Subject: Clutch master cylinder for light trucks

Hello,

We supply clutch parts to repair garages and need a hydraulic clutch master cylinder for a family of older light trucks, 20,000 a year. The ex-works price must stay under €18.

It bolts to the engine side of an upright bulkhead. There is a 38 mm hole with three M8 bolts around it on a 56 mm circle, one of them straight below the centre. We have 140 mm ahead of the bulkhead and 115 mm above the hole's centre. Dry mass should be 1.2 kg at most.

The pedal arm is 10 mm thick with a 10 mm pin, nominally 107 mm behind the bulkhead face. Garages need at least 8 mm of adjustment in all. The pin has room to move 32 mm, including 1 mm of free play, and its arc tilts the linkage up to 3 degrees each way. The pedal has no stop of its own, so the cylinder must end the travel and bear a stamped pedal, 1,200 N at the pin.

The clutch needs 7 mL pushed into the line, at up to 35 bar, with no more than 1,200 N at the pin. Our 4.75 mm steel pipe has an inverted double flare and an M10 x 1 nut; we can bend it to suit your outlet.

The fluid is DOT 4 glycol. Please hold at least 35 mL, with the level visible without opening anything. Expect -40 to 120 °C, road salt and dirt, and a million full pedal strokes.

The maker is a brake-hydraulics shop. New tooling is limited to €100,000 for the whole product, and two people on one day shift do all the assembly.

Regards,
Purchasing, clutch parts

## Design

## What the pedal and clutch fix

The pedal gives 32 mm, less 1 mm of free play. In that travel 7 mL must reach the line, and 35 bar must cost no more than 1,200 N. A simple cylinder loses its first millimetres while a cup closes the port to the reservoir. I allow 1.65 mm for this, 2.1 mm at the worst tolerances.

| Bore | Area | Pin travel for 7 mL, worst port, with free play | Force at 35 bar, with spring |
|---|---|---|---|
| 17.46 mm | 239 mm² | 32.3 mm: too long | not needed |
| **19.05 mm** | 285 mm² | 27.7 mm | 998 + 46 = 1,044 N |
| 20.64 mm | 335 mm² | shorter | 1,171 + 42 = 1,213 N: too heavy |

The bore is 19.05 mm with a 30 mm stroke. It delivers 285 × (30 − 1.65) = 8.1 mL. If the fluid and not the stop takes a stamped pedal at the end of the stroke, less 46 N of spring and an estimated 10 N of seal drag, it sees (1,200 − 46 − 10) / 285 = 4.0 MPa. The pressure parts are sized for 40 bar.

## Layout in the space ahead of the bulkhead

| Choice | Taken | Rejected, and why |
|---|---|---|
| Outlet | Side of the body | Front end: the plug's tip is already at 123.6 mm. A 13 mm pipe connection beyond the spring pocket reaches 133 mm, and the pipe can't turn in the last 7 mm. |
| Fluid store | Translucent tank on top | Cast with the body: the level can't be seen, and a 4 mm iron wall, 41 mm across and 58 mm high, weighs about 190 g. |
| Body | Sand-cast grey iron | Die-cast aluminium: lighter, but a die at my rough €50,000 takes half the tooling budget and adds €2.50 to each of the first 20,000. |
| Bore | Open at both ends, with a front plug | Blind from the rear: saves plug and gasket, but the front cup's lip would lead over the feed port's edge at assembly. |

The mass limit leaves room for iron, and the price decides for it.

The outlet boss is centred 76 mm from the mounting face. The primary cup's lip travels from 52.9 to 82.9 mm, so a hole straight into the bore would be crossed by rubber. A 3 mm gallery above the bore joins the outlet to the chamber in front of the cup's travel instead. Its high position also helps air to leave.

## Closing and reopening the line

At rest the 0.7 mm compensating port starts 0.95 mm ahead of the cup's lip. The lip has passed it after 1.65 mm. A steel spring seat limits the cup to 0.3 mm of float, so the rubber can't creep forward over the port.

A 2.5 mm feed port keeps the piston's waist full. It slants at 45 degrees because it must open behind the piston's head, further back than the reservoir well reaches. On a quick return, fluid passes six 1.5 mm holes in the head, lifts a 0.1 mm brass shim and folds the cup's lip inward.

Both cups are the same moulding, which saves a tool. The lips are 0.65 mm larger than the bore; the heels are free.

## Ending a stamped stroke

After 30.1 mm the 3 mm spring seat meets the end plug. With 1 mm of free play that is 31.1 mm at the pin, before the pedal's 32 mm. The force goes from the piston's shoulder through steel to the plug, with no rubber in the path. The smallest contact is the shoulder: 1,200 / 33.6 mm² = 36 MPa. The seat also bends between its two contacts, 2.2 mm apart: 6 × 1,200 × 2.2 / (2π × 3² × 5.5 × ln(17/11)) = about 117 MPa, below the 140 MPa at which soft DC01 may yield.

## A return spring for a million strokes

The spring is 1.2 mm music wire, 13.1 mm outside, with 20 active coils and 108 mm free length. Its rate is 0.63 N/mm. Fitted at 64.1 mm it pushes 27.5 N, and at full stroke 46 N, about 6.5 mm short of solid. The plug is hollow to house it.

Peak shear stress is 1.15 × 8 × 46 × 11.9 / (π × 1.2³) = about 930 MPa. My handbook estimate of the limit for a million strokes is about 990 MPa. That is a thin margin and needs a rig test.

## Following the pedal's arc

The pushrod has a 14 mm ball, held between the piston's socket and a stop washer with a 12 mm hole. The 7.2 mm shank touches that hole first at full stroke, 35.1 mm behind the ball's centre: atan(2.4 / 35.1) = 3.9 degrees.

The rod turns freely on its ball, so the garage can screw it through the pinned clevis without steps and lock it with a nut. A block welded inside the clevis lengthens the thread from 3.2 to 11.2 mm.

## Holding plastic to iron

Polypropylene creeps when clamped at 120 °C. The hollow reservoir bolt therefore tightens its shoulder on the iron. The tank's floor carries only a rubber washer squeezed from 3 to 2.4 mm, which follows the creep. An O-ring below the floor seals the joint.

## Pieces, materials and processes

| Piece | Material | Process, and what it asks |
|---|---|---|
| Body | grey iron | sand cast solid, machined, honed, painted; draft, fillets, masked bore |
| Pipe seat | brass | turned from bar; press fit in a reamed hole |
| End plug | C10C steel | cold forged, turned, zinc plated; no undercut in the die |
| Piston | 6061-T6 aluminium | turned, drilled, socket milled; lands and cup seats in one chucking |
| Cups | EPDM | compression moulded; no flash on the sealing bands |
| Boot, cap | EPDM | compression moulded; undercuts that strip off |
| Reservoir, vent cover, baffle | polypropylene | injection moulded; even walls |
| Pushrod | C10C steel | headed, thread rolled, shank turned, zinc plated |
| Reservoir bolt | C10C steel | headed, pierced, thread rolled, zinc plated |
| Clevis and block | DC01 strip, S235 bar | stamped and sawn, welded, then tapped together |
| Spring seat, stop washer | DC01, S355 | stamped, zinc plated |
| Cup shim | brass | stamped |
| Return spring | music wire | coiled with closed ends |

Bought: M8 lock nut, 22 mm circlip, copper plug gasket, reservoir washer and O-ring.

## Ten minutes at the bench

At 220 days a year, two people must finish 91 cylinders a day, which leaves about 10 minutes of labour per cylinder. Snap fits and screws suit that.

1. Press the pipe seat into the body.
2. Fit secondary cup, shim, primary cup, spring seat and spring to the piston.
3. Push the piston in from the front, heels first, so the lips trail over the ports.
4. From the rear, add pushrod and stop washer, then the circlip.
5. Fit gasket and end plug over the spring.
6. Add boot, lock nut and clevis.
7. Lay in the O-ring, then bolt on the reservoir through its washer, with thread lock.
8. Test for leaks, cut-off and reopening.
9. Snap baffle and vent cover to the cap, and press it on.

## Check against the brief

| Target | Verdict |
|---|---|
| 7 mL to the line | Met: 8.1 mL, 8.0 mL at the worst port position |
| 35 bar at 1,200 N or less | Not yet shown: 1,044 N leaves 156 N for seal drag, which grows with pressure and must be measured at 35 bar |
| 1,200 N at the end of travel | Met by calculation: 36 MPa at the smallest stop contact, about 117 MPa in the spring seat |
| Linkage tilt 3 degrees | Met: 3.9 degrees at full stroke, the worst place |
| Pin at 107 mm, 8 mm adjustment | Met in total: about 1 mm inward and 8.5 mm outward, keeping 8 mm of thread |
| Pedal arm and pin | Met: 10.3 mm gap and holes |
| 140 mm ahead, 115 mm above | Met: 123.6 and 99.5 mm |
| Bulkhead hole and bolts | Met: 37.5 mm register, three 9 mm holes |
| Pipe | Met: M10 x 1 with a raised 84 degree cone |
| 35 mL, visible | Met: about 40 mL up to the tank's step |
| 1.2 kg | Estimated at 1.0 kg; to be weighed |
| -40 to 120 °C, DOT 4, salt | To be tested |
| A million strokes | To be tested, the spring first |
| €18 | Not costed; sand-cast iron, one cup moulding and standard bought parts serve it, but pieces and labour must be priced before release |
| €100,000 tooling | Not costed; needs quotes for the pattern, moulds and dies |
| Two-person assembly | To be timed |

Weak spots, of which the lock nut's seat and the open vent are still to be settled:

- Nearly all the adjustment is outward, because the lock nut sits close to the rod's hexagon.
- A spring at its low limit may relax to about 24 N, against some 10 N of seal drag.
- The clevis's wide bends leave the lock nut a flat only 6.3 mm across. The 8 mm thread cuts this into two patches of about 15 mm² each, which soft DC01 may not bear. The bends must be tighter, or a nut torque worked out that the patches can carry.
- The pushrod's shank needs turning after heading, since solid dies can't release it between ball and hexagon.
- The tank vents through its cap with no diaphragm, so the fluid meets outside air and takes up moisture. The cap needs a diaphragm, unless you agree to regular fluid changes.

design.py (build123d, millimetres) builds the pieces and their assembly, and ends with product, the parts list, where each made piece names the folder of its shop programs. Its other words: bodies: what moves as one, the first standing still; joins: how the copies of a body hold; joints: a tree, each at 0 in the pose drawn; after: joints that move first; holds_by: the pair that keeps a setting, or hand, or load; stops: copies that meet at the end of a range; springs: their two ends; order: each copy with the way it comes from, and how far; show: about six seconds of the product at work; stands: false if it is held, hung or bolted down; mounted: what a wall, door or bench holds; comes_out: pulls right out; bends: pressed aside as the other moves; part_of: the larger machine; yearly: how many are made in a year; spec: the ratings, loads, sizes and flows of such a product; tolerances: datums, sizes and fits that matter, by piece.

FILE: design.py
"""Clutch master cylinder: 3/4 inch bore, side ports, bolted-on reservoir."""
from math import cos, hypot, radians, sin, sqrt, tan

from build123d import *


# Casting. X runs along the bore from the mounting face toward the plug; the mould parts at y = 0.
DRAFT = 1.2
FLANGE_T, EAR_R, FLANGE_CROWN, FLANGE_EDGE_R, FLANGE_BLEND = 8, 8.5, 2, 1.5, 2.5
BOLT_CIRCLE, BOLT_HOLE = 56, 9  # three M8 bulkhead bolts
BARREL_D, MIDDLE_D, FRONT_D = 29, 37, 41
MIDDLE_X, MIDDLE_R, MIDDLE_BLEND, SHOULDER_X, SHOULDER_FOOT = 45, 9, 2.5, 39.5, 10
FRONT_X, FRONT_RISE, FRONT_R, BODY_END = 70, 2.5, 4, 95.5
RIB_REACH, RIB_W, RIB_H, RIB_TAPER, RIB_R = 16.5, 4, 5, 30, 1.5  # four ribs
INLET_X, INLET_D, INLET_TOP, INLET_BLEND = 57, 25, 25, 3
OUTLET_X, OUTLET_Z, OUTLET_D, OUTLET_FACE, OUTLET_BLEND = 76, 12.5, 23, 25, 4

# Machining of the body
BORE, BORE_END, ENTRY_RISE, ENTRY_L = 19.05, 85, 0.3, 0.8  # the cups enter heel first over a cone at the front
REGISTER_D, REGISTER_L = 37.5, 1
SPIGOT_D, SPIGOT_END = 27, -14
BOOT_GROOVE_D, BOOT_GROOVE_W = 24.5, 3.15
MOUTH_D, STOP_X, WASHER_PLAY, LEAD_IN = 22, -8, 0.25, 1.5
CLIP_GROOVE_D, CLIP_GROOVE_W = 23, 1.1  # DIN 472 for a 22 bore
PLUG_THREAD, FINE_PITCH, RELIEF_W, RELIEF_D = 30, 1.5, 2.5, 30.4  # M30 x 1.5
GASKET_D, GASKET_HOLE, GASKET_T, GASKET_SEAT_D, GASKET_SINK = 36, 30.2, 2, 36.4, 1.4  # DIN 7603 A 30 x 36
WELL_THREAD, WELL_PITCH, WELL_FLOOR, WELL_TAP_L, RUN_OUT_D, RUN_OUT_L = 16, 1, 13, 9.7, 16.4, 1.2  # M16 x 1
ORING_CORD, ORING_SEAT_D, ORING_SEAT_L = 1.5, 21.8, 1.15  # O-ring 18 x 1.5
COMP_PORT_D, COMP_PORT_AHEAD = 0.7, 1  # ahead of the spring seat, which the cup's lip can't pass
FEED_PORT_D, FEED_PORT_Z, FEED_PORT_L, FEED_ANGLE = 2.5, 14, 9, 45
PIPE_THREAD, PIPE_PITCH, PIPE_TAP_L, PIPE_HOLE_L = 10, 1, 11.5, 13  # M10 x 1 tube nut for 4.75 pipe
SEAT_BORE, SEAT_BORE_L, SEAT_DRILL = 5, 4.5, 4.8  # reamed for the pipe seat
GALLERY_D, GALLERY_PAST, DRILL_POINT = 3, 2, 118
EDGE = 0.5

# Pipe seat: the raised 84 degree cone of SAE J512, for an inverted (double) flare
FLARE_ANGLE, FLARE_TIP_D, FLARE_TIP_DEPTH = 84, 3.6, 7.5
PIPE_SEAT_D, PIPE_SEAT_SHANK, PIPE_SEAT_PRESS = 8.6, 4, 0.025

# End plug
COLLAR_D, COLLAR_L, COLLAR_R, PLUG_AF, PLUG_HEX_L, NOSE_D, NOSE_L, NOSE_R = 38, 5, 1, 30, 11.5, 27, 11, 1.5
PLUG_CLOCK = 54
PLUG_REACH, PLUG_NECK_D, POCKET_D, POCKET_L = 9.8, 27.8, 14.5, 34

# Piston, cups and spring
STROKE, OVERTRAVEL = 30, 0.1
PISTON_D, HEAD_L, HEAD_EDGE, WAIST_D = 18.98, 2.5, 0.3, 12
SKIRT_L, CUP_SEAT_D, CUP_GROOVE_W, KEEPER_D, KEEPER_L = 11, 13, 5.5, 17.5, 2
PILOT_D, PILOT_L = 10.8, 7.5  # carries the spring seat; the spring's end coil grips it
REFILL_HOLES, REFILL_D, REFILL_CIRCLE = 6, 1.5, 15.6
SOCKET_D = 14.25
SHIM_D, SHIM_HOLE, SHIM_T = 18.4, 13.4, 0.1  # a flap over the refill holes
LIP_D, INNER_LIP_D, HEEL_D, LIP_T, CUP_L, CUP_BASE, CUP_FLOAT = 19.7, 12.4, 18.6, 0.9, 5, 2, 0.3  # free sizes: only the lips are squeezed
SEAT_D, SEAT_T, SEAT_HOLE = 17, 3, 11  # stands on the piston's shoulder and ends the stroke on the plug
SPRING_D, SPRING_WIRE, SPRING_COILS, SPRING_FREE = 13.1, 1.2, 20, 108  # music wire, EN 10270-1 DH
WASHER_D, WASHER_T, WASHER_HOLE = 21.8, 1.2, 12  # lets the rod swing 3.9 degrees each way at full stroke
CLIP_T, CLIP_W, CLIP_LUG, CLIP_EYE, CLIP_GAP = 1, 2.5, 4.2, 2, 3

# Pushrod and clevis, measured from the ball's centre
DROOP, NUT_CLOCK, CLEVIS_CLOCK = 10, 12, 5
BALL_D, BALL_PLAY, ROD_L, ROD_CENTRE = 14, 0.3, 84, 2.5
ROD_D, ROD_THREAD, ROD_PITCH = 7.2, 8, 1.25  # M8 x 1.25
ROD_AF, ROD_HEX_D, ROD_HEX_AT, ROD_HEX_L, ROD_RAMP = 8, 8.5, 50.5, 6.5, 1.2
CLEVIS_AT, CLEVIS_REACH, CLEVIS_W, CLEVIS_T, CLEVIS_GAP, CLEVIS_R = 66.5, 36.5, 16.8, 3.2, 10.3, 2
BLOCK_L, BLOCK_W, BLOCK_T = 12, 10, 8  # welded inside the clevis to lengthen its thread
PIN_HOLE = 10.3  # for the 10 mm pedal pin
NUT_AF, NUT_T = 13, 6.8  # ISO 4032 M8

# Boot
BOOT_D, BOOT_END_D, BOOT_L, BOOT_R = 30.5, 29.5, 17.5, 3.5
BOOT_GRIP, BOOT_WALL, BOOT_FUNNEL_D, BREATHER_D = 0.3, 1.5, 17, 1.5
BOOT_LIP_AT, BOOT_LIP_T, BOOT_HOLE, BOOT_HUB_D, BOOT_HUB_L = 9.8, 0.6, 6.9, 13, 3.5  # the hub's lip grips and wipes the rod

# Reservoir, measured from its underside
TANK_H, TANK_WALL, TANK_FLOOR, TANK_HOLE, TANK_INNER_R = 58, 1.8, 2.5, 18.2, 6.2
TANK_FOOT_D, TANK_D, TANK_R, RIM_D, RIM_AT, RIM_DRAFT = 40, 41, 9.5, 43, 44.5, 0.15
BEAD_D, BEAD_H, BEAD_RAMP = 44.2, 1.2, 0.8
BOLT_AF, BOLT_HEAD, BOLT_FLANGE_D, BOLT_FLANGE_T, BOLT_BORE = 22, 5, 26, 1.5, 8
SHOULDER_D, SHOULDER_EDGE, BOLT_THREAD_L = 18, 0.2, 7  # the shoulder seats on the iron and takes the tightening
RING_D, RING_T, RING_SQUEEZE = 24, 3, 0.6  # the rubber washer is the spring that holds the floor on the boss

# Cap, measured from the reservoir's rim
BRIM_D, SKIRT_D, SKIRT_DROP, BRIM_RISE, CAP_CROWN = 58, 51, 5.5, 2, 6
COVER_D, COVER_H, COVER_RISE, COVER_BEAD, NOTCHES, NOTCH_W, NOTCH_H = 23, 7.5, 1, 0.3, 4, 1.5, 1
BUTTON_D, BUTTON_T, BUTTON_RISE, BUTTON_RIM = 13, 1, 1, 0.8
CAP_GRIP, CAP_LIP_AT, COVER_WALL, STEM_D, STEM_BORE = 0.45, 2.7, 1.2, 10.5, 6
CHAMBER_D, CAP_WALL, VENT_D, VENT_AT = 18, 2.3, 1.5, 7.3
WEIR_D, WEIR_T, WEIR_H = 19, 1, 3  # keeps spray from the vent
BAFFLE_D, BAFFLE_T, BAFFLE_AT, BAFFLE_HOLE, BAFFLE_CIRCLE = 19.4, 1.2, 0.5, 1.5, 7

# Places that follow from the sizes
AXIS_H = BOLT_CIRCLE / 2 + EAR_R
CLIP_X = STOP_X - WASHER_T
CLIP_GROOVE_X = CLIP_X - CLIP_T
MOUTH_END = STOP_X + WASHER_PLAY
BALL_X = STOP_X + sqrt(BALL_D**2 - WASHER_HOLE**2) / 2 + BALL_PLAY
ROD_NECK_AT = sqrt(BALL_D**2 - ROD_HEX_D**2) / 2
SOCKET_AT = BALL_X - STOP_X + (BALL_D - SOCKET_D) / 2
COLLAR_X = BODY_END - GASKET_SINK + GASKET_T
SPRING_X = COLLAR_X - PLUG_REACH - STROKE - OVERTRAVEL
SPRING_L = COLLAR_X - PLUG_REACH + POCKET_L - SPRING_X
SEAT_X = SPRING_X - SEAT_T
CUP_X = SEAT_X - CUP_FLOAT - CUP_L
SHIM_X = CUP_X - SHIM_T
COMP_PORT_X = SEAT_X + COMP_PORT_AHEAD
HEAD_AT, SEAT_AT = SHIM_X - STOP_X, SEAT_X - STOP_X
PISTON_L = SEAT_AT + PILOT_L
WELL_D = WELL_THREAD - WELL_PITCH
SHOULDER_L = ORING_SEAT_L + TANK_FLOOR + RING_T - RING_SQUEEZE
PIPE_SEAT_H = PIPE_HOLE_L - FLARE_TIP_DEPTH
FLARE_H = (PIPE_SEAT_D - FLARE_TIP_D) / 2 / tan(radians(FLARE_ANGLE / 2))
EARS = [(BOLT_CIRCLE / 2 * cos(radians(a)), BOLT_CIRCLE / 2 * sin(radians(a))) for a in (30, 150, 270)]
UP = (Align.CENTER, Align.CENTER, Align.MIN)
DOWN = (Align.CENTER, Align.CENTER, Align.MAX)


def section(*corners):
    """A closed outline of corners (u, v) or (u, v, radius)."""
    with BuildSketch(mode=Mode.PRIVATE) as outline:
        with BuildLine():
            Polyline([c[:2] for c in corners], close=True)
        make_face()
        for u, v, radius in (c for c in corners if len(c) == 3):
            fillet(outline.vertices().sort_by_distance((u, v, 0))[0], radius)
    return outline.sketch


def point_length(d):
    return d / 2 / tan(radians(DRILL_POINT / 2))


def drilled(d, depth):
    """The room that a drill leaves along +Z: full size to depth, then its point."""
    return revolve(Plane.XZ * section((0, 0), (d / 2, 0), (d / 2, depth), (0, depth + point_length(d))), Axis.Z, mode=Mode.PRIVATE)


def hexagon(af, length):
    """A hexagon along +Z with its corners chamfered at 30 degrees at the far end."""
    with BuildPart(mode=Mode.PRIVATE) as prism:
        with BuildSketch():
            RegularPolygon(af / 2, 6, major_radius=False)
        extrude(amount=length)
        with BuildSketch(Plane.XZ):
            add(section((0, 0), (0.6 * af, 0), (0.6 * af, length - 0.12 * af * tan(radians(30))), (0.48 * af, length), (0, length)))
        revolve(axis=Axis.Z, mode=Mode.INTERSECT)
    return prism.part


def roof(plane, height):
    """All that lies under two faces which fall away by the draft from a ridge in the parting, height above plane. The plane's X is the mould's pull."""
    fall = BOLT_CIRCLE * tan(radians(DRAFT))
    outline = section((-BOLT_CIRCLE, -BODY_END), (BOLT_CIRCLE, -BODY_END), (BOLT_CIRCLE, height - fall), (0, height, BOLT_CIRCLE), (-BOLT_CIRCLE, height - fall))
    return extrude(plane * (Plane.XZ * outline), BOLT_CIRCLE, both=True, mode=Mode.PRIVATE)


def flange_outline():
    with BuildSketch(mode=Mode.PRIVATE) as outline:
        with BuildLine():
            Polyline([Vector(BOLT_CIRCLE / 4 + FLANGE_CROWN if a % 120 == 90 else BOLT_CIRCLE / 2, 0).rotate(Axis.Z, a) for a in range(30, 390, 60)], close=True)
        make_face()
        offset(amount=EAR_R)
    return outline.sketch


def make_casting():
    """The faces of the body that stay as cast."""
    with BuildPart() as flange:
        with BuildSketch(Plane.YZ):
            add(flange_outline())
        extrude(amount=FLANGE_T + 1)
        add(roof(Plane.YZ, FLANGE_T), mode=Mode.INTERSECT)
        fillet([e for e in flange.edges() if e.bounding_box().min.X > 1 and hypot(e.center().Y, e.center().Z) > BARREL_D / 2], FLANGE_EDGE_R)
    with BuildPart() as casting:
        with BuildSketch(Plane.XZ):  # middle and front
            add(section((SHOULDER_X, 0), (SHOULDER_X, SHOULDER_FOOT), (MIDDLE_X, MIDDLE_D / 2, MIDDLE_R), (FRONT_X, MIDDLE_D / 2, FRONT_R), (FRONT_X + FRONT_RISE, FRONT_D / 2, FRONT_R),
                        (BODY_END, FRONT_D / 2), (BODY_END, 0)).mirror(Plane.XZ))
        revolve(axis=Axis.X)
        with BuildSketch(Plane.YZ.offset(1)) as barrel:  # barrel with four ribs
            Circle(BARREL_D / 2)
            with PolarLocations(RIB_REACH, 4):
                root = RIB_W / 2 + RIB_H * tan(radians(RIB_TAPER))
                add(section((-RIB_H, -root), (0, -RIB_W / 2, RIB_R), (0, RIB_W / 2, RIB_R), (-RIB_H, root)))
            fillet([v for v in barrel.vertices() if abs(hypot(v.X, v.Y) - BARREL_D / 2) < 0.01], RIB_R)
        extrude(amount=MIDDLE_X + 4)
        fillet(casting.edges(Select.NEW), MIDDLE_BLEND)
        with Locations((INLET_X, 0, 0)):  # inlet boss
            Cylinder(INLET_D / 2, INLET_TOP, align=UP)
        fillet(casting.edges(Select.NEW), INLET_BLEND)
        with BuildSketch(Plane.XY.offset(OUTLET_Z)):  # outlet boss
            r = OUTLET_D / 2
            with Locations((OUTLET_X, 0)):
                add(section((0, -r), (r, -r, r - 1), (r, 0), (r - OUTLET_FACE * tan(radians(2 * DRAFT)), OUTLET_FACE), (0, OUTLET_FACE)))
        revolve(axis=Axis((OUTLET_X, 0, OUTLET_Z), (0, 1, 0)))
        fillet(casting.edges(Select.NEW), OUTLET_BLEND)
        add(flange.part)
        fillet(casting.edges(Select.NEW), FLANGE_BLEND)
    return casting.part


def make_body():
    with BuildPart() as body:
        add(make_casting())
        chamfer(body.faces().sort_by(Axis.X)[-1].edges(), EDGE)
        with BuildSketch():  # register and boot spigot
            groove = -REGISTER_L - BOOT_GROOVE_W
            add(section((0, 0), (0, REGISTER_D / 2), (-REGISTER_L, REGISTER_D / 2), (-REGISTER_L, BOOT_GROOVE_D / 2), (groove, BOOT_GROOVE_D / 2), (groove, SPIGOT_D / 2),
                        (SPIGOT_END + EDGE, SPIGOT_D / 2), (SPIGOT_END, SPIGOT_D / 2 - EDGE), (SPIGOT_END, 0)))
        revolve(axis=Axis.X)
        with BuildSketch():  # mouth, circlip groove, bore, plug thread and gasket recess
            seat, groove_end = BODY_END - GASKET_SINK, CLIP_GROOVE_X + CLIP_GROOVE_W
            add(section((SPIGOT_END, 0), (SPIGOT_END, MOUTH_D / 2), (CLIP_GROOVE_X, MOUTH_D / 2), (CLIP_GROOVE_X, CLIP_GROOVE_D / 2), (groove_end, CLIP_GROOVE_D / 2),
                        (groove_end, MOUTH_D / 2), (MOUTH_END, MOUTH_D / 2), (MOUTH_END, BORE / 2 + EDGE), (MOUTH_END + LEAD_IN, BORE / 2), (BORE_END - ENTRY_L, BORE / 2),
                        (BORE_END, BORE / 2 + ENTRY_RISE), (BORE_END, RELIEF_D / 2), (BORE_END + RELIEF_W, RELIEF_D / 2), (BORE_END + RELIEF_W, PLUG_THREAD / 2),
                        (seat, PLUG_THREAD / 2), (seat, GASKET_SEAT_D / 2), (BODY_END, GASKET_SEAT_D / 2), (BODY_END, 0)))
        revolve(axis=Axis.X, mode=Mode.SUBTRACT)
        with BuildSketch(Plane.YZ):
            with Locations(EARS):
                Circle(BOLT_HOLE / 2)
        extrude(amount=FLANGE_T + 1, mode=Mode.SUBTRACT)
        with Locations((INLET_X, 0, INLET_TOP)):  # inlet well
            for d, depth in ((ORING_SEAT_D, ORING_SEAT_L), (RUN_OUT_D, ORING_SEAT_L + RUN_OUT_L), (WELL_THREAD, WELL_TAP_L), (WELL_D, INLET_TOP - WELL_FLOOR)):
                Cylinder(d / 2, depth, align=DOWN, mode=Mode.SUBTRACT)
        with Locations((COMP_PORT_X, 0, 0)):
            Cylinder(COMP_PORT_D / 2, WELL_FLOOR, align=UP, mode=Mode.SUBTRACT)
        with Locations(Pos(INLET_X - WELL_D / 2, 0, FEED_PORT_Z) * Rot(0, FEED_ANGLE, 0)):
            Cylinder(FEED_PORT_D / 2, 2 * FEED_PORT_L, mode=Mode.SUBTRACT)
        with Locations(Plane((OUTLET_X, OUTLET_FACE, OUTLET_Z), z_dir=(0, -1, 0))):  # outlet
            for d, depth in ((PIPE_THREAD, PIPE_TAP_L), (PIPE_THREAD - PIPE_PITCH, PIPE_HOLE_L), (SEAT_BORE, PIPE_HOLE_L + SEAT_BORE_L)):
                Cylinder(d / 2, depth, align=UP, mode=Mode.SUBTRACT)
            add(drilled(SEAT_DRILL, PIPE_HOLE_L + SEAT_BORE_L + EDGE), mode=Mode.SUBTRACT)
            add(drilled(GALLERY_D, OUTLET_FACE + GALLERY_PAST), mode=Mode.SUBTRACT)
        with Locations(Plane((BORE_END, 0, OUTLET_Z), z_dir=(-1, 0, 0))):
            add(drilled(GALLERY_D, BORE_END - OUTLET_X + GALLERY_PAST), mode=Mode.SUBTRACT)
    return body.part


def make_pipe_seat():
    with BuildPart() as seat:
        r, shank, bore = PIPE_SEAT_D / 2, (SEAT_BORE + PIPE_SEAT_PRESS) / 2, GALLERY_D / 2
        with BuildSketch(Plane.XZ):
            add(section((bore, -PIPE_SEAT_SHANK), (shank - 0.2, -PIPE_SEAT_SHANK), (shank, EDGE - PIPE_SEAT_SHANK), (shank, 0), (r, 0), (r, PIPE_SEAT_H - FLARE_H),
                        (FLARE_TIP_D / 2, PIPE_SEAT_H), (bore, PIPE_SEAT_H)))
        revolve(axis=Axis.Z)
    return seat.part


def make_end_plug():
    with BuildPart() as plug:
        tip, r = COLLAR_L + PLUG_HEX_L + NOSE_L, PLUG_THREAD / 2
        with BuildSketch(Plane.XZ):
            add(section((0, -PLUG_REACH), (r - 1, -PLUG_REACH), (r, 1 - PLUG_REACH), (r, -RELIEF_W), (PLUG_NECK_D / 2, -RELIEF_W), (PLUG_NECK_D / 2, 0), (COLLAR_D / 2, 0),
                        (COLLAR_D / 2, COLLAR_L, COLLAR_R), (NOSE_D / 2, COLLAR_L), (NOSE_D / 2, tip, NOSE_R), (0, tip)))
        revolve(axis=Axis.Z)
        with Locations((0, 0, COLLAR_L)):
            add(hexagon(PLUG_AF, PLUG_HEX_L))
        with Locations((0, 0, -PLUG_REACH)):
            Cylinder(POCKET_D / 2, POCKET_L, align=UP, mode=Mode.SUBTRACT)
            Cone(POCKET_D / 2 + EDGE, POCKET_D / 2, LEAD_IN, align=UP, mode=Mode.SUBTRACT)
    return plug.part


def make_piston():
    with BuildPart() as piston:
        r, neck, pilot, keeper, head = PISTON_D / 2, CUP_SEAT_D / 2, PILOT_D / 2, SKIRT_L + CUP_GROOVE_W, HEAD_AT - HEAD_L
        with BuildSketch(Plane.XZ):
            add(section((0, 0), (r - EDGE, 0), (r, EDGE), (r, SKIRT_L), (neck, SKIRT_L), (neck, keeper), (KEEPER_D / 2, keeper), (KEEPER_D / 2, keeper + KEEPER_L),
                        (WAIST_D / 2, keeper + KEEPER_L), (WAIST_D / 2, head), (r, head), (r, HEAD_AT - HEAD_EDGE), (r - HEAD_EDGE, HEAD_AT), (neck, HEAD_AT),
                        (neck, SEAT_AT - HEAD_EDGE), (neck - 0.1, SEAT_AT), (pilot, SEAT_AT), (pilot, PISTON_L - LEAD_IN), (pilot - EDGE, PISTON_L), (0, PISTON_L)))
        revolve(axis=Axis.Z)
        Cylinder(SOCKET_D / 2, SOCKET_AT, align=UP, mode=Mode.SUBTRACT)
        with Locations((0, 0, SOCKET_AT)):
            Sphere(SOCKET_D / 2, arc_size1=0, align=UP, mode=Mode.SUBTRACT)
        with BuildSketch(Plane.XY.offset(head)):
            with PolarLocations(REFILL_CIRCLE / 2, REFILL_HOLES):
                Circle(REFILL_D / 2)
        extrude(amount=HEAD_L, mode=Mode.SUBTRACT)
    return piston.part


def make_cup():
    """The primary and the secondary cup are alike."""
    with BuildPart() as cup:
        bore, heel, inner, outer = CUP_SEAT_D / 2, HEEL_D / 2, INNER_LIP_D / 2, LIP_D / 2
        with BuildSketch(Plane.XZ):
            add(section((bore, 0), (heel, 0), (heel, CUP_BASE), (outer, CUP_L), (outer - LIP_T, CUP_L), (heel - LIP_T, CUP_BASE, 0.5), (bore + LIP_T, CUP_BASE, 0.5),
                        (inner + LIP_T, CUP_L), (inner, CUP_L), (bore, CUP_BASE)))
        revolve(axis=Axis.Z)
    return cup.part


def ring(outer, inner, t):
    with BuildPart() as disc:
        with BuildSketch():
            Circle(outer / 2)
            Circle(inner / 2, mode=Mode.SUBTRACT)
        extrude(amount=t)
    return disc.part


def make_plug_gasket():
    return ring(GASKET_D, GASKET_HOLE, GASKET_T)


def make_reservoir_washer():
    return ring(RING_D, SHOULDER_D, RING_T)


def make_cup_shim():
    return ring(SHIM_D, SHIM_HOLE, SHIM_T)


def make_return_spring():
    return ring(SPRING_D, SPRING_D - 2 * SPRING_WIRE, SPRING_L)


def make_spring_seat():
    return ring(SEAT_D, SEAT_HOLE, SEAT_T)


def make_stop_washer():
    return ring(WASHER_D, WASHER_HOLE, WASHER_T)

def make_circlip():
    with BuildPart() as clip:
        r = CLIP_GROOVE_D / 2
        with BuildSketch():
            Circle(r)
            with Locations((0, CLIP_W / 5)):
                Circle(r - CLIP_W * 4 / 5, mode=Mode.SUBTRACT)
            with PolarLocations(r - CLIP_LUG / 2 - 0.1, 2, 70, 80):
                Circle(CLIP_LUG / 2 - 0.1)
                Circle(CLIP_EYE / 2, mode=Mode.SUBTRACT)
            Rectangle(CLIP_GAP, 2 * r, align=(Align.CENTER, Align.MIN), mode=Mode.SUBTRACT)
        extrude(amount=CLIP_T)
    return clip.part


def make_pushrod():
    with BuildPart() as rod:
        r, hex_end = ROD_HEX_D / 2, ROD_HEX_AT + ROD_HEX_L
        with BuildSketch(Plane.XZ):
            Circle(BALL_D / 2)
            add(section((0, -BALL_D), (BALL_D, -BALL_D), (BALL_D, ROD_NECK_AT), (0, ROD_NECK_AT)), mode=Mode.INTERSECT)
            add(section((0, 0), (ROD_D / 2, 0), (ROD_D / 2, ROD_HEX_AT - ROD_RAMP), (r, ROD_HEX_AT), (r, hex_end), (ROD_THREAD / 2, hex_end + EDGE),
                        (ROD_THREAD / 2, ROD_L - 1), (ROD_THREAD / 2 - 1, ROD_L), (ROD_CENTRE / 2, ROD_L), (0, ROD_L - ROD_CENTRE * cos(radians(30)))))
        revolve(axis=Axis.Z)
        with BuildSketch(Plane.XY.offset(ROD_HEX_AT - 1)):  # spanner flats
            Circle(ROD_HEX_D)
            RegularPolygon(ROD_AF / 2, 6, major_radius=False, mode=Mode.SUBTRACT)
        extrude(amount=ROD_HEX_L + 1.5, mode=Mode.SUBTRACT)
    return rod.part


def make_clevis():
    with BuildPart() as clevis:
        inner, outer, tip = CLEVIS_GAP / 2, CLEVIS_GAP / 2 + CLEVIS_T, CLEVIS_REACH + CLEVIS_W / 2
        with BuildSketch(Plane.YZ):
            half = [(outer, 0, CLEVIS_R + CLEVIS_T), (outer, tip), (inner, tip), (inner, CLEVIS_T, CLEVIS_R)]
            add(section(*half, *[(-y, *rest) for y, *rest in reversed(half)]))
        extrude(amount=CLEVIS_W / 2, both=True)
        with BuildSketch(Plane.XZ):
            SlotCenterToCenter(2 * CLEVIS_REACH, CLEVIS_W, rotation=90)
            with Locations((0, CLEVIS_REACH)):
                Circle(PIN_HOLE / 2, mode=Mode.SUBTRACT)
        extrude(amount=outer, both=True, mode=Mode.INTERSECT)
        Cylinder(ROD_THREAD / 2, CLEVIS_T + CLEVIS_R, align=UP, mode=Mode.SUBTRACT)
    return clevis.part


def make_clevis_block():
    with BuildPart() as block:
        with BuildSketch(Plane.YZ):
            RectangleRounded(BLOCK_W, BLOCK_T, CLEVIS_R, align=(Align.CENTER, Align.MIN))
        extrude(amount=BLOCK_L / 2, both=True)
        Hole(ROD_THREAD / 2)
    return block.part


def make_lock_nut():
    with BuildPart() as nut:
        with Locations((0, 0, NUT_T / 2)):
            add(hexagon(NUT_AF, NUT_T / 2))
        mirror(about=Plane.XY.offset(NUT_T / 2))
        Hole(ROD_THREAD / 2)
    return nut.part


def make_boot():
    """As moulded: in place, the funnel gives and the hub follows the rod."""
    with BuildPart() as boot:
        bead, roof, funnel, hole, hub, hub_end = BOOT_GROOVE_W - 0.2, BOOT_L - BOOT_WALL, BOOT_FUNNEL_D / 2, BOOT_HOLE / 2, BOOT_HUB_D / 2, BOOT_LIP_AT + BOOT_HUB_L
        with BuildSketch(Plane.XZ):
            add(section((BOOT_GROOVE_D / 2 - BOOT_GRIP, 0), (BOOT_D / 2, 0), (BOOT_END_D / 2, BOOT_L, BOOT_R), (funnel, BOOT_L, 2), (hub - BOOT_WALL, hub_end + EDGE),
                        (hole, BOOT_LIP_AT + BOOT_LIP_T), (hole, BOOT_LIP_AT), (hub, BOOT_LIP_AT, EDGE), (hub, hub_end), (funnel + 0.5, roof),
                        (SPIGOT_D / 2, roof, BOOT_R - BOOT_WALL), (SPIGOT_D / 2, bead), (BOOT_GROOVE_D / 2 - BOOT_GRIP, bead)))
        revolve(axis=Axis.Z)
        with Locations((funnel + 1.5, 0, BOOT_L)):
            Hole(BREATHER_D / 2, BOOT_WALL + 0.5)
    return boot.part


def make_reservoir():
    with BuildPart() as tank:
        w, bead = TANK_WALL, TANK_H - BEAD_H
        sunk = TANK_R - sqrt(TANK_R**2 - (INLET_D / 2 - TANK_FOOT_D / 2 + TANK_R) ** 2)
        with BuildSketch(Plane.XZ):
            add(section((TANK_HOLE / 2, -sunk), (TANK_FOOT_D / 2, -sunk, TANK_R), (TANK_D / 2, RIM_AT - 0.3, 0.8), (RIM_D / 2 - RIM_DRAFT, RIM_AT + 0.5, 0.8),
                        (RIM_D / 2, bead - BEAD_RAMP), (BEAD_D / 2, bead), (BEAD_D / 2, TANK_H, EDGE), (RIM_D / 2 - w, TANK_H),
                        (RIM_D / 2 - w - RIM_DRAFT, RIM_AT + 1.4, 1), (TANK_D / 2 - w, RIM_AT + 0.2, 1), (TANK_FOOT_D / 2 - w, TANK_FLOOR, TANK_INNER_R), (TANK_HOLE / 2, TANK_FLOOR)))
        revolve(axis=Axis.Z)
        split(bisect_by=Plane.XY)  # a flat as wide as the boss
    return tank.part


def make_reservoir_bolt():
    with BuildPart() as bolt:
        r, shoulder, flange = WELL_THREAD / 2, SHOULDER_D / 2, SHOULDER_L + BOLT_FLANGE_T
        with BuildSketch(Plane.XZ):
            add(section((0, -BOLT_THREAD_L), (r - 0.7, -BOLT_THREAD_L), (r, 0.7 - BOLT_THREAD_L), (r, 0), (shoulder - SHOULDER_EDGE, 0), (shoulder, 2 * SHOULDER_EDGE), (shoulder, SHOULDER_L),
                        (BOLT_FLANGE_D / 2, SHOULDER_L), (BOLT_FLANGE_D / 2, flange), (0, flange)))
        revolve(axis=Axis.Z)
        with Locations((0, 0, flange)):
            add(hexagon(BOLT_AF, BOLT_HEAD))
        Hole(BOLT_BORE / 2)
    return bolt.part


def make_reservoir_seal():
    with BuildPart() as seal:
        Torus((SHOULDER_D + ORING_CORD) / 2, ORING_CORD / 2)
    return seal.part


def make_cap():
    with BuildPart() as cap:
        grip, neck, chamber, rim = RIM_D / 2 - CAP_GRIP, CAP_CROWN + COVER_H + COVER_RISE, CHAMBER_D / 2, RIM_D / 2 - TANK_WALL
        weir, weir_top, button = WEIR_D / 2, CAP_CROWN + WEIR_H, neck + BUTTON_T
        outside = [(SKIRT_D / 2, -SKIRT_DROP, 1), (BRIM_D / 2, BRIM_RISE, 0.6), (COVER_D / 2 + COVER_BEAD, CAP_CROWN), (weir, CAP_CROWN), (weir, weir_top), (weir - WEIR_T, weir_top), (weir - WEIR_T, CAP_CROWN),
                   (STEM_D / 2, CAP_CROWN), (STEM_D / 2, neck), (BUTTON_D / 2, neck), (BUTTON_D / 2, button, EDGE), (BUTTON_D / 2 - BUTTON_RIM, button, 0.3),
                   (BUTTON_D / 2 - BUTTON_RIM - 0.3, button - 0.3), (0, button + BUTTON_RISE)]
        vent_room = [(0, neck - BUTTON_T), (STEM_BORE / 2, neck - BUTTON_T), (STEM_BORE / 2, CAP_CROWN - CAP_WALL), (chamber, CAP_CROWN - CAP_WALL), (chamber, BAFFLE_AT + BAFFLE_T),
                     (BAFFLE_D / 2, BAFFLE_AT + BAFFLE_T), (BAFFLE_D / 2, BAFFLE_AT), (chamber, BAFFLE_AT), (chamber, -1), (chamber + 2, -1), (chamber + CAP_WALL, CAP_CROWN - CAP_WALL, 1)]
        seat_ring = [(rim - EDGE, BRIM_RISE, 1), (rim, 0), (RIM_D / 2, 0), (RIM_D / 2 + EDGE, 1.3, EDGE)]
        lip = [(BRIM_D / 2 - 3.2, 0.4, 0.8), (SKIRT_D / 2 - 1.2, -CAP_LIP_AT - 0.3, EDGE), (grip, -CAP_LIP_AT), (grip, 2 - SKIRT_DROP), (grip + 1.3, -SKIRT_DROP)]
        with BuildSketch(Plane.XZ):
            add(section(*outside, *vent_room, *seat_ring, *lip))
        revolve(axis=Axis.Z)
        with Locations((VENT_AT, 0, CAP_CROWN)):
            Hole(VENT_D / 2, CAP_WALL)
    return cap.part


def make_vent_cover():
    with BuildPart() as cover:
        r, w, top = COVER_D / 2, COVER_WALL, COVER_H + COVER_RISE
        with BuildSketch(Plane.XZ):
            add(section((r + COVER_BEAD, 0), (r + COVER_BEAD, NOTCH_H), (r, NOTCH_H + COVER_BEAD), (r - 0.2, COVER_H, 1), (BUTTON_D / 2, top), (STEM_D / 2, top), (STEM_D / 2, top - w),
                        (BUTTON_D / 2, top - w), (r - w - 0.2, COVER_H - w + 0.2, EDGE), (r - w, 0)))
        revolve(axis=Axis.Z)
        with BuildSketch(*(Plane.YZ.rotated((0, 0, 45 + k * 360 / NOTCHES)) for k in range(NOTCHES))):  # round-topped air notches
            SlotOverall(2 * NOTCH_H, NOTCH_W, rotation=90)
        extrude(amount=COVER_D, mode=Mode.SUBTRACT)
    return cover.part


def make_baffle():
    with BuildPart() as baffle:
        Cylinder(BAFFLE_D / 2, BAFFLE_T, align=UP)
        with PolarLocations(BAFFLE_CIRCLE / 2, 3, 60):
            Hole(BAFFLE_HOLE / 2)
    return baffle.part


def forward(x):
    """On the bore's axis at x, with the piece's Z toward the plug."""
    return Pos(x, 0, AXIS_H) * Rot(0, 90, 0)


def rearward(x):
    return Pos(x, 0, AXIS_H) * Rot(0, -90, 0)


def on_rod(z):
    return Pos(BALL_X, 0, AXIS_H) * Rot(0, -90 - DROOP, 0) * Pos(0, 0, z)


def on_inlet(z):
    return Pos(INLET_X, 0, AXIS_H + INLET_TOP + z)


if __name__ == "__main__":
    assembly = Compound(children=[
        Pos(0, 0, AXIS_H) * make_body(),  # Body-1
        Pos(OUTLET_X, OUTLET_FACE - PIPE_HOLE_L, AXIS_H + OUTLET_Z) * Rot(-90, 0, 0) * make_pipe_seat(),  # Pipe seat-1
        forward(COLLAR_X - GASKET_T) * make_plug_gasket(),  # Plug gasket-1
        forward(COLLAR_X) * Rot(0, 0, PLUG_CLOCK) * make_end_plug(),  # End plug-1
        forward(SPRING_X) * make_return_spring(),  # Return spring-1
        forward(SEAT_X) * make_spring_seat(),  # Spring seat-1
        forward(CUP_X) * make_cup(),  # Primary cup-1
        forward(SHIM_X) * make_cup_shim(),  # Cup shim-1
        forward(STOP_X) * make_piston(),  # Piston-1
        forward(STOP_X + SKIRT_L) * make_cup(),  # Secondary cup-1
        on_rod(0) * Rot(0, 0, NUT_CLOCK) * make_pushrod(),  # Pushrod-1
        rearward(STOP_X) * make_stop_washer(),  # Stop washer-1
        rearward(CLIP_X) * make_circlip(),  # Circlip-1
        rearward(-REGISTER_L) * Rot(0, 0, 180) * make_boot(),  # Boot-1
        on_rod(CLEVIS_AT - NUT_T) * Rot(0, 0, NUT_CLOCK) * make_lock_nut(),  # Lock nut-1
        on_rod(CLEVIS_AT) * Rot(0, 0, CLEVIS_CLOCK) * make_clevis(),  # Clevis-1
        on_rod(CLEVIS_AT + CLEVIS_T) * Rot(0, 0, CLEVIS_CLOCK) * make_clevis_block(),  # Clevis block-1
        on_inlet(ORING_CORD / 2 - ORING_SEAT_L) * make_reservoir_seal(),  # Reservoir seal-1
        on_inlet(0) * make_reservoir(),  # Reservoir-1
        on_inlet(TANK_FLOOR) * make_reservoir_washer(),  # Reservoir washer-1
        on_inlet(-ORING_SEAT_L) * make_reservoir_bolt(),  # Reservoir bolt, thread lock-1
        on_inlet(TANK_H) * make_cap(),  # Cap-1
        on_inlet(TANK_H + BAFFLE_AT) * make_baffle(),  # Baffle-1
        on_inlet(TANK_H + CAP_CROWN) * make_vent_cover(),  # Vent cover-1
    ])


def made(name, material, finish, **more):
    return {name: {"folder": name.split(",")[0].lower().replace(" ", "_"), "material": material, "finish": finish, **more}}


def thread(male, d, pitch, start, end):
    return {"male": male, "d": d, "pitch": pitch, "from": start, "to": end}


BALL, OUTLET = [BALL_X, 0, AXIS_H], [OUTLET_X, OUTLET_FACE - 3, AXIS_H + OUTLET_Z]
ROD_WAY = [-cos(radians(DROOP)), 0, -sin(radians(DROOP))]
SWING, PEDAL_ARC, SLACKEN, RUN_OFF = 14, 3, 180, 20 * 360
REAR, FRONT, ABOVE = [-1, 0, 0], [1, 0, 0], [0, 0, 1]
product = {
    "name": "Clutch master cylinder",
    "yearly": 20000,
    "part_of": "car's hydraulic clutch",
    "stands": False,
    "mounted": ["Body-1"],
    "pieces": {
        **made("Body", "cast iron", "#3b3a38 paint", threads=[thread(False, PLUG_THREAD, FINE_PITCH, [BODY_END - GASKET_SINK, 0, 0], [BORE_END + RELIEF_W, 0, 0]),
                                                              thread(False, WELL_THREAD, WELL_PITCH, [INLET_X, 0, INLET_TOP - ORING_SEAT_L - RUN_OUT_L], [INLET_X, 0, INLET_TOP - WELL_TAP_L])]),
        **made("Pipe seat", "brass C360", "brass"),
        **made("End plug", "cold-heading steel C10C", "#a98d52 zinc", threads=[thread(True, PLUG_THREAD, FINE_PITCH, [0, 0, -RELIEF_W], [0, 0, -PLUG_REACH])]),
        **made("Piston", "aluminium 6061-T6", "aluminium"),
        **made("Primary cup", "rubber EPDM", "black rubber", folder="cup"),
        **made("Secondary cup", "rubber EPDM", "black rubber", folder="cup"),
        **made("Cup shim", "brass C260", "brass"),
        **made("Spring seat", "steel DC01", "zinc steel"),
        **made("Return spring", "spring steel", "blackened steel"),
        **made("Stop washer", "structural steel S355", "zinc steel"),
        **made("Pushrod", "cold-heading steel C10C", "zinc steel", threads=[thread(True, ROD_THREAD, ROD_PITCH, [0, 0, ROD_HEX_AT + ROD_HEX_L + ROD_PITCH], [0, 0, ROD_L])]),
        **made("Clevis", "steel DC01", "zinc steel", threads=[thread(False, ROD_THREAD, ROD_PITCH, [0, 0, 0], [0, 0, CLEVIS_T])]),
        **made("Clevis block", "mild steel S235", "zinc steel", threads=[thread(False, ROD_THREAD, ROD_PITCH, [0, 0, 0], [0, 0, BLOCK_T])]),
        **made("Boot", "rubber EPDM", "black rubber"),
        **made("Reservoir", "PP", "#e4e4e4 plastic"),
        # tightened to 15 N m on its shoulder, with a drop of medium thread lock put on at assembly
        **made("Reservoir bolt, thread lock", "cold-heading steel C10C", "zinc steel", threads=[thread(True, WELL_THREAD, WELL_PITCH, [0, 0, -WELL_PITCH], [0, 0, -BOLT_THREAD_L])]),
        **made("Cap", "rubber EPDM", "black rubber"),
        **made("Vent cover", "PP", "#262628 plastic"),
        **made("Baffle", "PP", "#e4e4e4 plastic"),
        "Lock nut": {"bought": "ISO4032 M8", "finish": "#a98d52 zinc"},
        "Circlip": {"bought": "internal circlip DIN 472 22 x 1", "material": "spring steel", "finish": "blackened steel", "grams": 1.1},
        "Plug gasket": {"bought": "copper sealing ring DIN 7603 A 30 x 36 x 2", "material": "copper", "finish": "copper", "grams": 5.4},
        "Reservoir washer": {"bought": "flat sealing washer 18 x 24 x 3, EPDM 70 Shore A", "material": "rubber EPDM", "finish": "black rubber", "grams": 0.7},
        "Reservoir seal": {"bought": "ORING 18x1.5", "material": "rubber EPDM"},
    },
    "bodies": {"frame": ["Body-1"], "piston": ["Piston-1", "Secondary cup-1", "Cup shim-1", "Primary cup-1", "Spring seat-1"], "rod": ["Pushrod-1"], "nut": ["Lock nut-1"], "clevis": ["Clevis-1", "Clevis block-1"],
               "cap": ["Cap-1", "Baffle-1", "Vent cover-1"]},
    "joins": [["Clevis block-1", "Clevis-1", "weld"], ["Pipe seat-1", "Body-1", "press"], ["Circlip-1", "Body-1", "snap"],
              ["Boot-1", "Body-1", "snap"], ["Secondary cup-1", "Piston-1", "snap"], ["Baffle-1", "Cap-1", "snap"], ["Vent cover-1", "Cap-1", "snap"]],  # in these four, rubber gives and passes over an edge
    "joints": [
        {"name": "stroke", "type": "slide", "on": "frame", "moves": "piston", "at": BALL, "axis": FRONT, "range": [0, STROKE], "after": {"swing.lean": -DROOP}},
        {"name": "swing", "type": "ball", "on": "piston", "moves": "rod", "at": BALL, "axis": ROD_WAY, "range": {"tilt": [-DROOP, DROOP], "lean": [-DROOP - SWING, SWING - DROOP]},
         "holds_by": ["Boot-1", "Pushrod-1"]},  # in the car the pedal guides the rod; off it, the boot's grip carries it
        {"name": "lock", "type": "screw", "on": "rod", "moves": "nut", "at": BALL, "axis": ROD_WAY, "pitch": ROD_PITCH, "range": [-SLACKEN, RUN_OFF], "after": {"adjust": RUN_OFF}, "comes_out": True},
        {"name": "adjust", "type": "screw", "on": "rod", "moves": "clevis", "at": BALL, "axis": ROD_WAY, "pitch": ROD_PITCH, "range": [-SLACKEN, RUN_OFF], "after": {"lock": -SLACKEN}, "comes_out": True,
         "holds_by": ["Lock nut-1", "Clevis-1"]},
        {"name": "fill", "type": "slide", "on": "frame", "moves": "cap", "at": [INLET_X, 0, AXIS_H + INLET_TOP + TANK_H], "axis": ABOVE, "range": [0, 20], "comes_out": True, "holds_by": ["Cap-1", "Reservoir-1"]},
    ],
    "stops": [{"joint": "stroke", "at": 0, "between": ["Piston-1", "Stop washer-1"]}, {"joint": "stroke", "at": STROKE, "between": ["Spring seat-1", "End plug-1"]}],
    "bends": [["Boot-1", "Pushrod-1"]],
    "springs": [{"copy": "Return spring-1", "from": ["piston", [SPRING_X, 0, AXIS_H]], "to": ["frame", [SPRING_X + SPRING_L, 0, AXIS_H]]}],
    "order": [
        {"put": ["Body-1"]},
        {"put": ["Pipe seat-1"], "from": [0, 1, 0], "travel": 20},
        {"group": "piston", "steps": [{"put": ["Piston-1"]}, {"put": ["Secondary cup-1"], "from": REAR, "travel": 20},
                                      *({"put": [copy], "from": FRONT, "travel": 15} for copy in ("Cup shim-1", "Primary cup-1", "Spring seat-1", "Return spring-1"))]},
        {"put": ["@piston"], "from": FRONT, "travel": 110},  # heel first, so that the lips trail over the ports
        {"group": "rod", "steps": [{"put": ["Pushrod-1"]}, {"put": ["Stop washer-1"], "from": [-ROD_L, 0, -(ROD_L + 4) * tan(radians(DROOP))], "travel": 90}]},
        {"put": ["@rod"], "from": REAR, "travel": 20},
        {"put": ["Circlip-1"], "from": ROD_WAY, "travel": 90},
        {"put": ["Plug gasket-1"], "from": FRONT, "travel": 30},
        {"put": ["End plug-1"], "from": FRONT, "travel": 40},
        {"put": ["Boot-1"], "from": ROD_WAY, "travel": 90},
        {"put": ["Lock nut-1"], "from": ROD_WAY, "travel": 30},
        {"group": "clevis", "steps": [{"put": ["Clevis-1"]}, {"put": ["Clevis block-1"], "from": ROD_WAY, "travel": 45}]},
        {"put": ["@clevis"], "from": ROD_WAY, "travel": 25},
        {"put": ["Reservoir seal-1"], "from": ABOVE, "travel": 10},
        {"put": ["Reservoir-1"], "from": ABOVE, "travel": 10},
        {"put": ["Reservoir washer-1"], "from": ABOVE, "travel": 60},
        {"put": ["Reservoir bolt, thread lock-1"], "from": ABOVE, "travel": 70},
        {"group": "cap", "steps": [{"put": ["Cap-1"]}, {"put": ["Baffle-1"], "from": [0, 0, -1], "travel": 10}, {"put": ["Vent cover-1"], "from": ABOVE, "travel": 15}]},
        {"put": ["@cap"], "from": ABOVE, "travel": 10},
    ],

    "tolerances": {  # circlip groove, washer, piston shoulder and port hold the port's near edge 0.35 to 0.95 ahead of the spring seat at rest
        "Body": {"general": "ISO 2768-mK", "datums": [[0, 0, BOLT_CIRCLE / 2 - 6], [MIDDLE_X / 2, 0, BORE / 2]],
                 "features": [{"at": [MIDDLE_X / 2, 0, BORE / 2], "size": "H7", "ra": 0.4}, {"at": [CLIP_GROOVE_X, 0, (MOUTH_D + CLIP_GROOVE_D) / 4], "place": 0.05},
                              {"at": [COMP_PORT_X, 0, WELL_FLOOR - 1], "d": COMP_PORT_D, "position": 0.2}, {"at": [BORE_END, 0, -OUTLET_Z], "place": 0.1}]},
        "Piston": {"general": "ISO 2768-mK", "datums": [[PISTON_D / 2 - 1.5, 0, 0], [PISTON_D / 2, 0, SKIRT_L / 2]],
                   "features": [*({"at": [PISTON_D / 2, 0, z], "size": "h7", "ra": 0.8} for z in (SKIRT_L / 2, HEAD_AT - HEAD_L / 2)),
                                *({"at": [CUP_SEAT_D / 2, 0, z + CUP_L / 2], "size": "h9", "ra": 0.8} for z in (SKIRT_L, HEAD_AT)),
                                {"at": [(PILOT_D + CUP_SEAT_D) / 4, 0, SEAT_AT], "place": 0.05}, {"at": [0, REFILL_CIRCLE / 2, HEAD_AT], "place": 0.05}]},
        "Pipe seat": {"datums": [[PIPE_SEAT_D / 2 - 1, 0, 0]], "features": [{"at": [(SEAT_BORE + PIPE_SEAT_PRESS) / 2, 0, -PIPE_SEAT_SHANK / 2], "size": "js7"}]},
        "Stop washer": {"datums": [[WASHER_D / 2 - 2, 0, 0]], "features": [{"at": [WASHER_D / 2 - 2, 0, WASHER_T], "place": 0.05}]},
    },
    "spec": {
        "size": [237, None, None], "grams": 1000, "use": "vehicle", "celsius": [-40, 120],
        "mates": [["Body-1", "M10x1"], ["Body-1", "PCD 56"]],
        "work": [{"drive": "stroke", "by": "foot", "out": "stroke", "travel": STROKE}],  # through the car's pedal lever
        "loads": [{"in": "Body-1", "bar": 40}, {"in": "End plug-1", "bar": 40}, {"joint": "stroke", "newtons": 1250}],
        "flows": [{"of": "brake fluid", "bar": 40, "in": [SPRING_X + SPRING_L - 5, 0, AXIS_H], "out": OUTLET, "open": {"swing.lean": -DROOP, "stroke": STROKE / 2}, "bore": GALLERY_D},  # delivery
                  {"of": "brake fluid", "bar": 40, "in": OUTLET, "out": [INLET_X, 0, AXIS_H + INLET_TOP + TANK_H / 2],  # the line vents to the reservoir until the primary cup shuts it off
                   "open": {"stroke": 0}, "shut": {"swing.lean": -DROOP, "stroke": 3}, "bore": COMP_PORT_D}],
    },
    "show": [{"move": {"fill": 20}, "seconds": 0.7}, {"move": {"fill": 0}, "seconds": 0.7}, {"move": {"swing.lean": -DROOP}, "seconds": 0.6},
             *2 * [{"move": {"stroke": STROKE, "swing.lean": PEDAL_ARC - DROOP}, "seconds": 1}, {"move": {"stroke": 0, "swing.lean": -DROOP}, "seconds": 0.8}], {"move": {"swing.lean": 0}, "seconds": 0.4}],
}
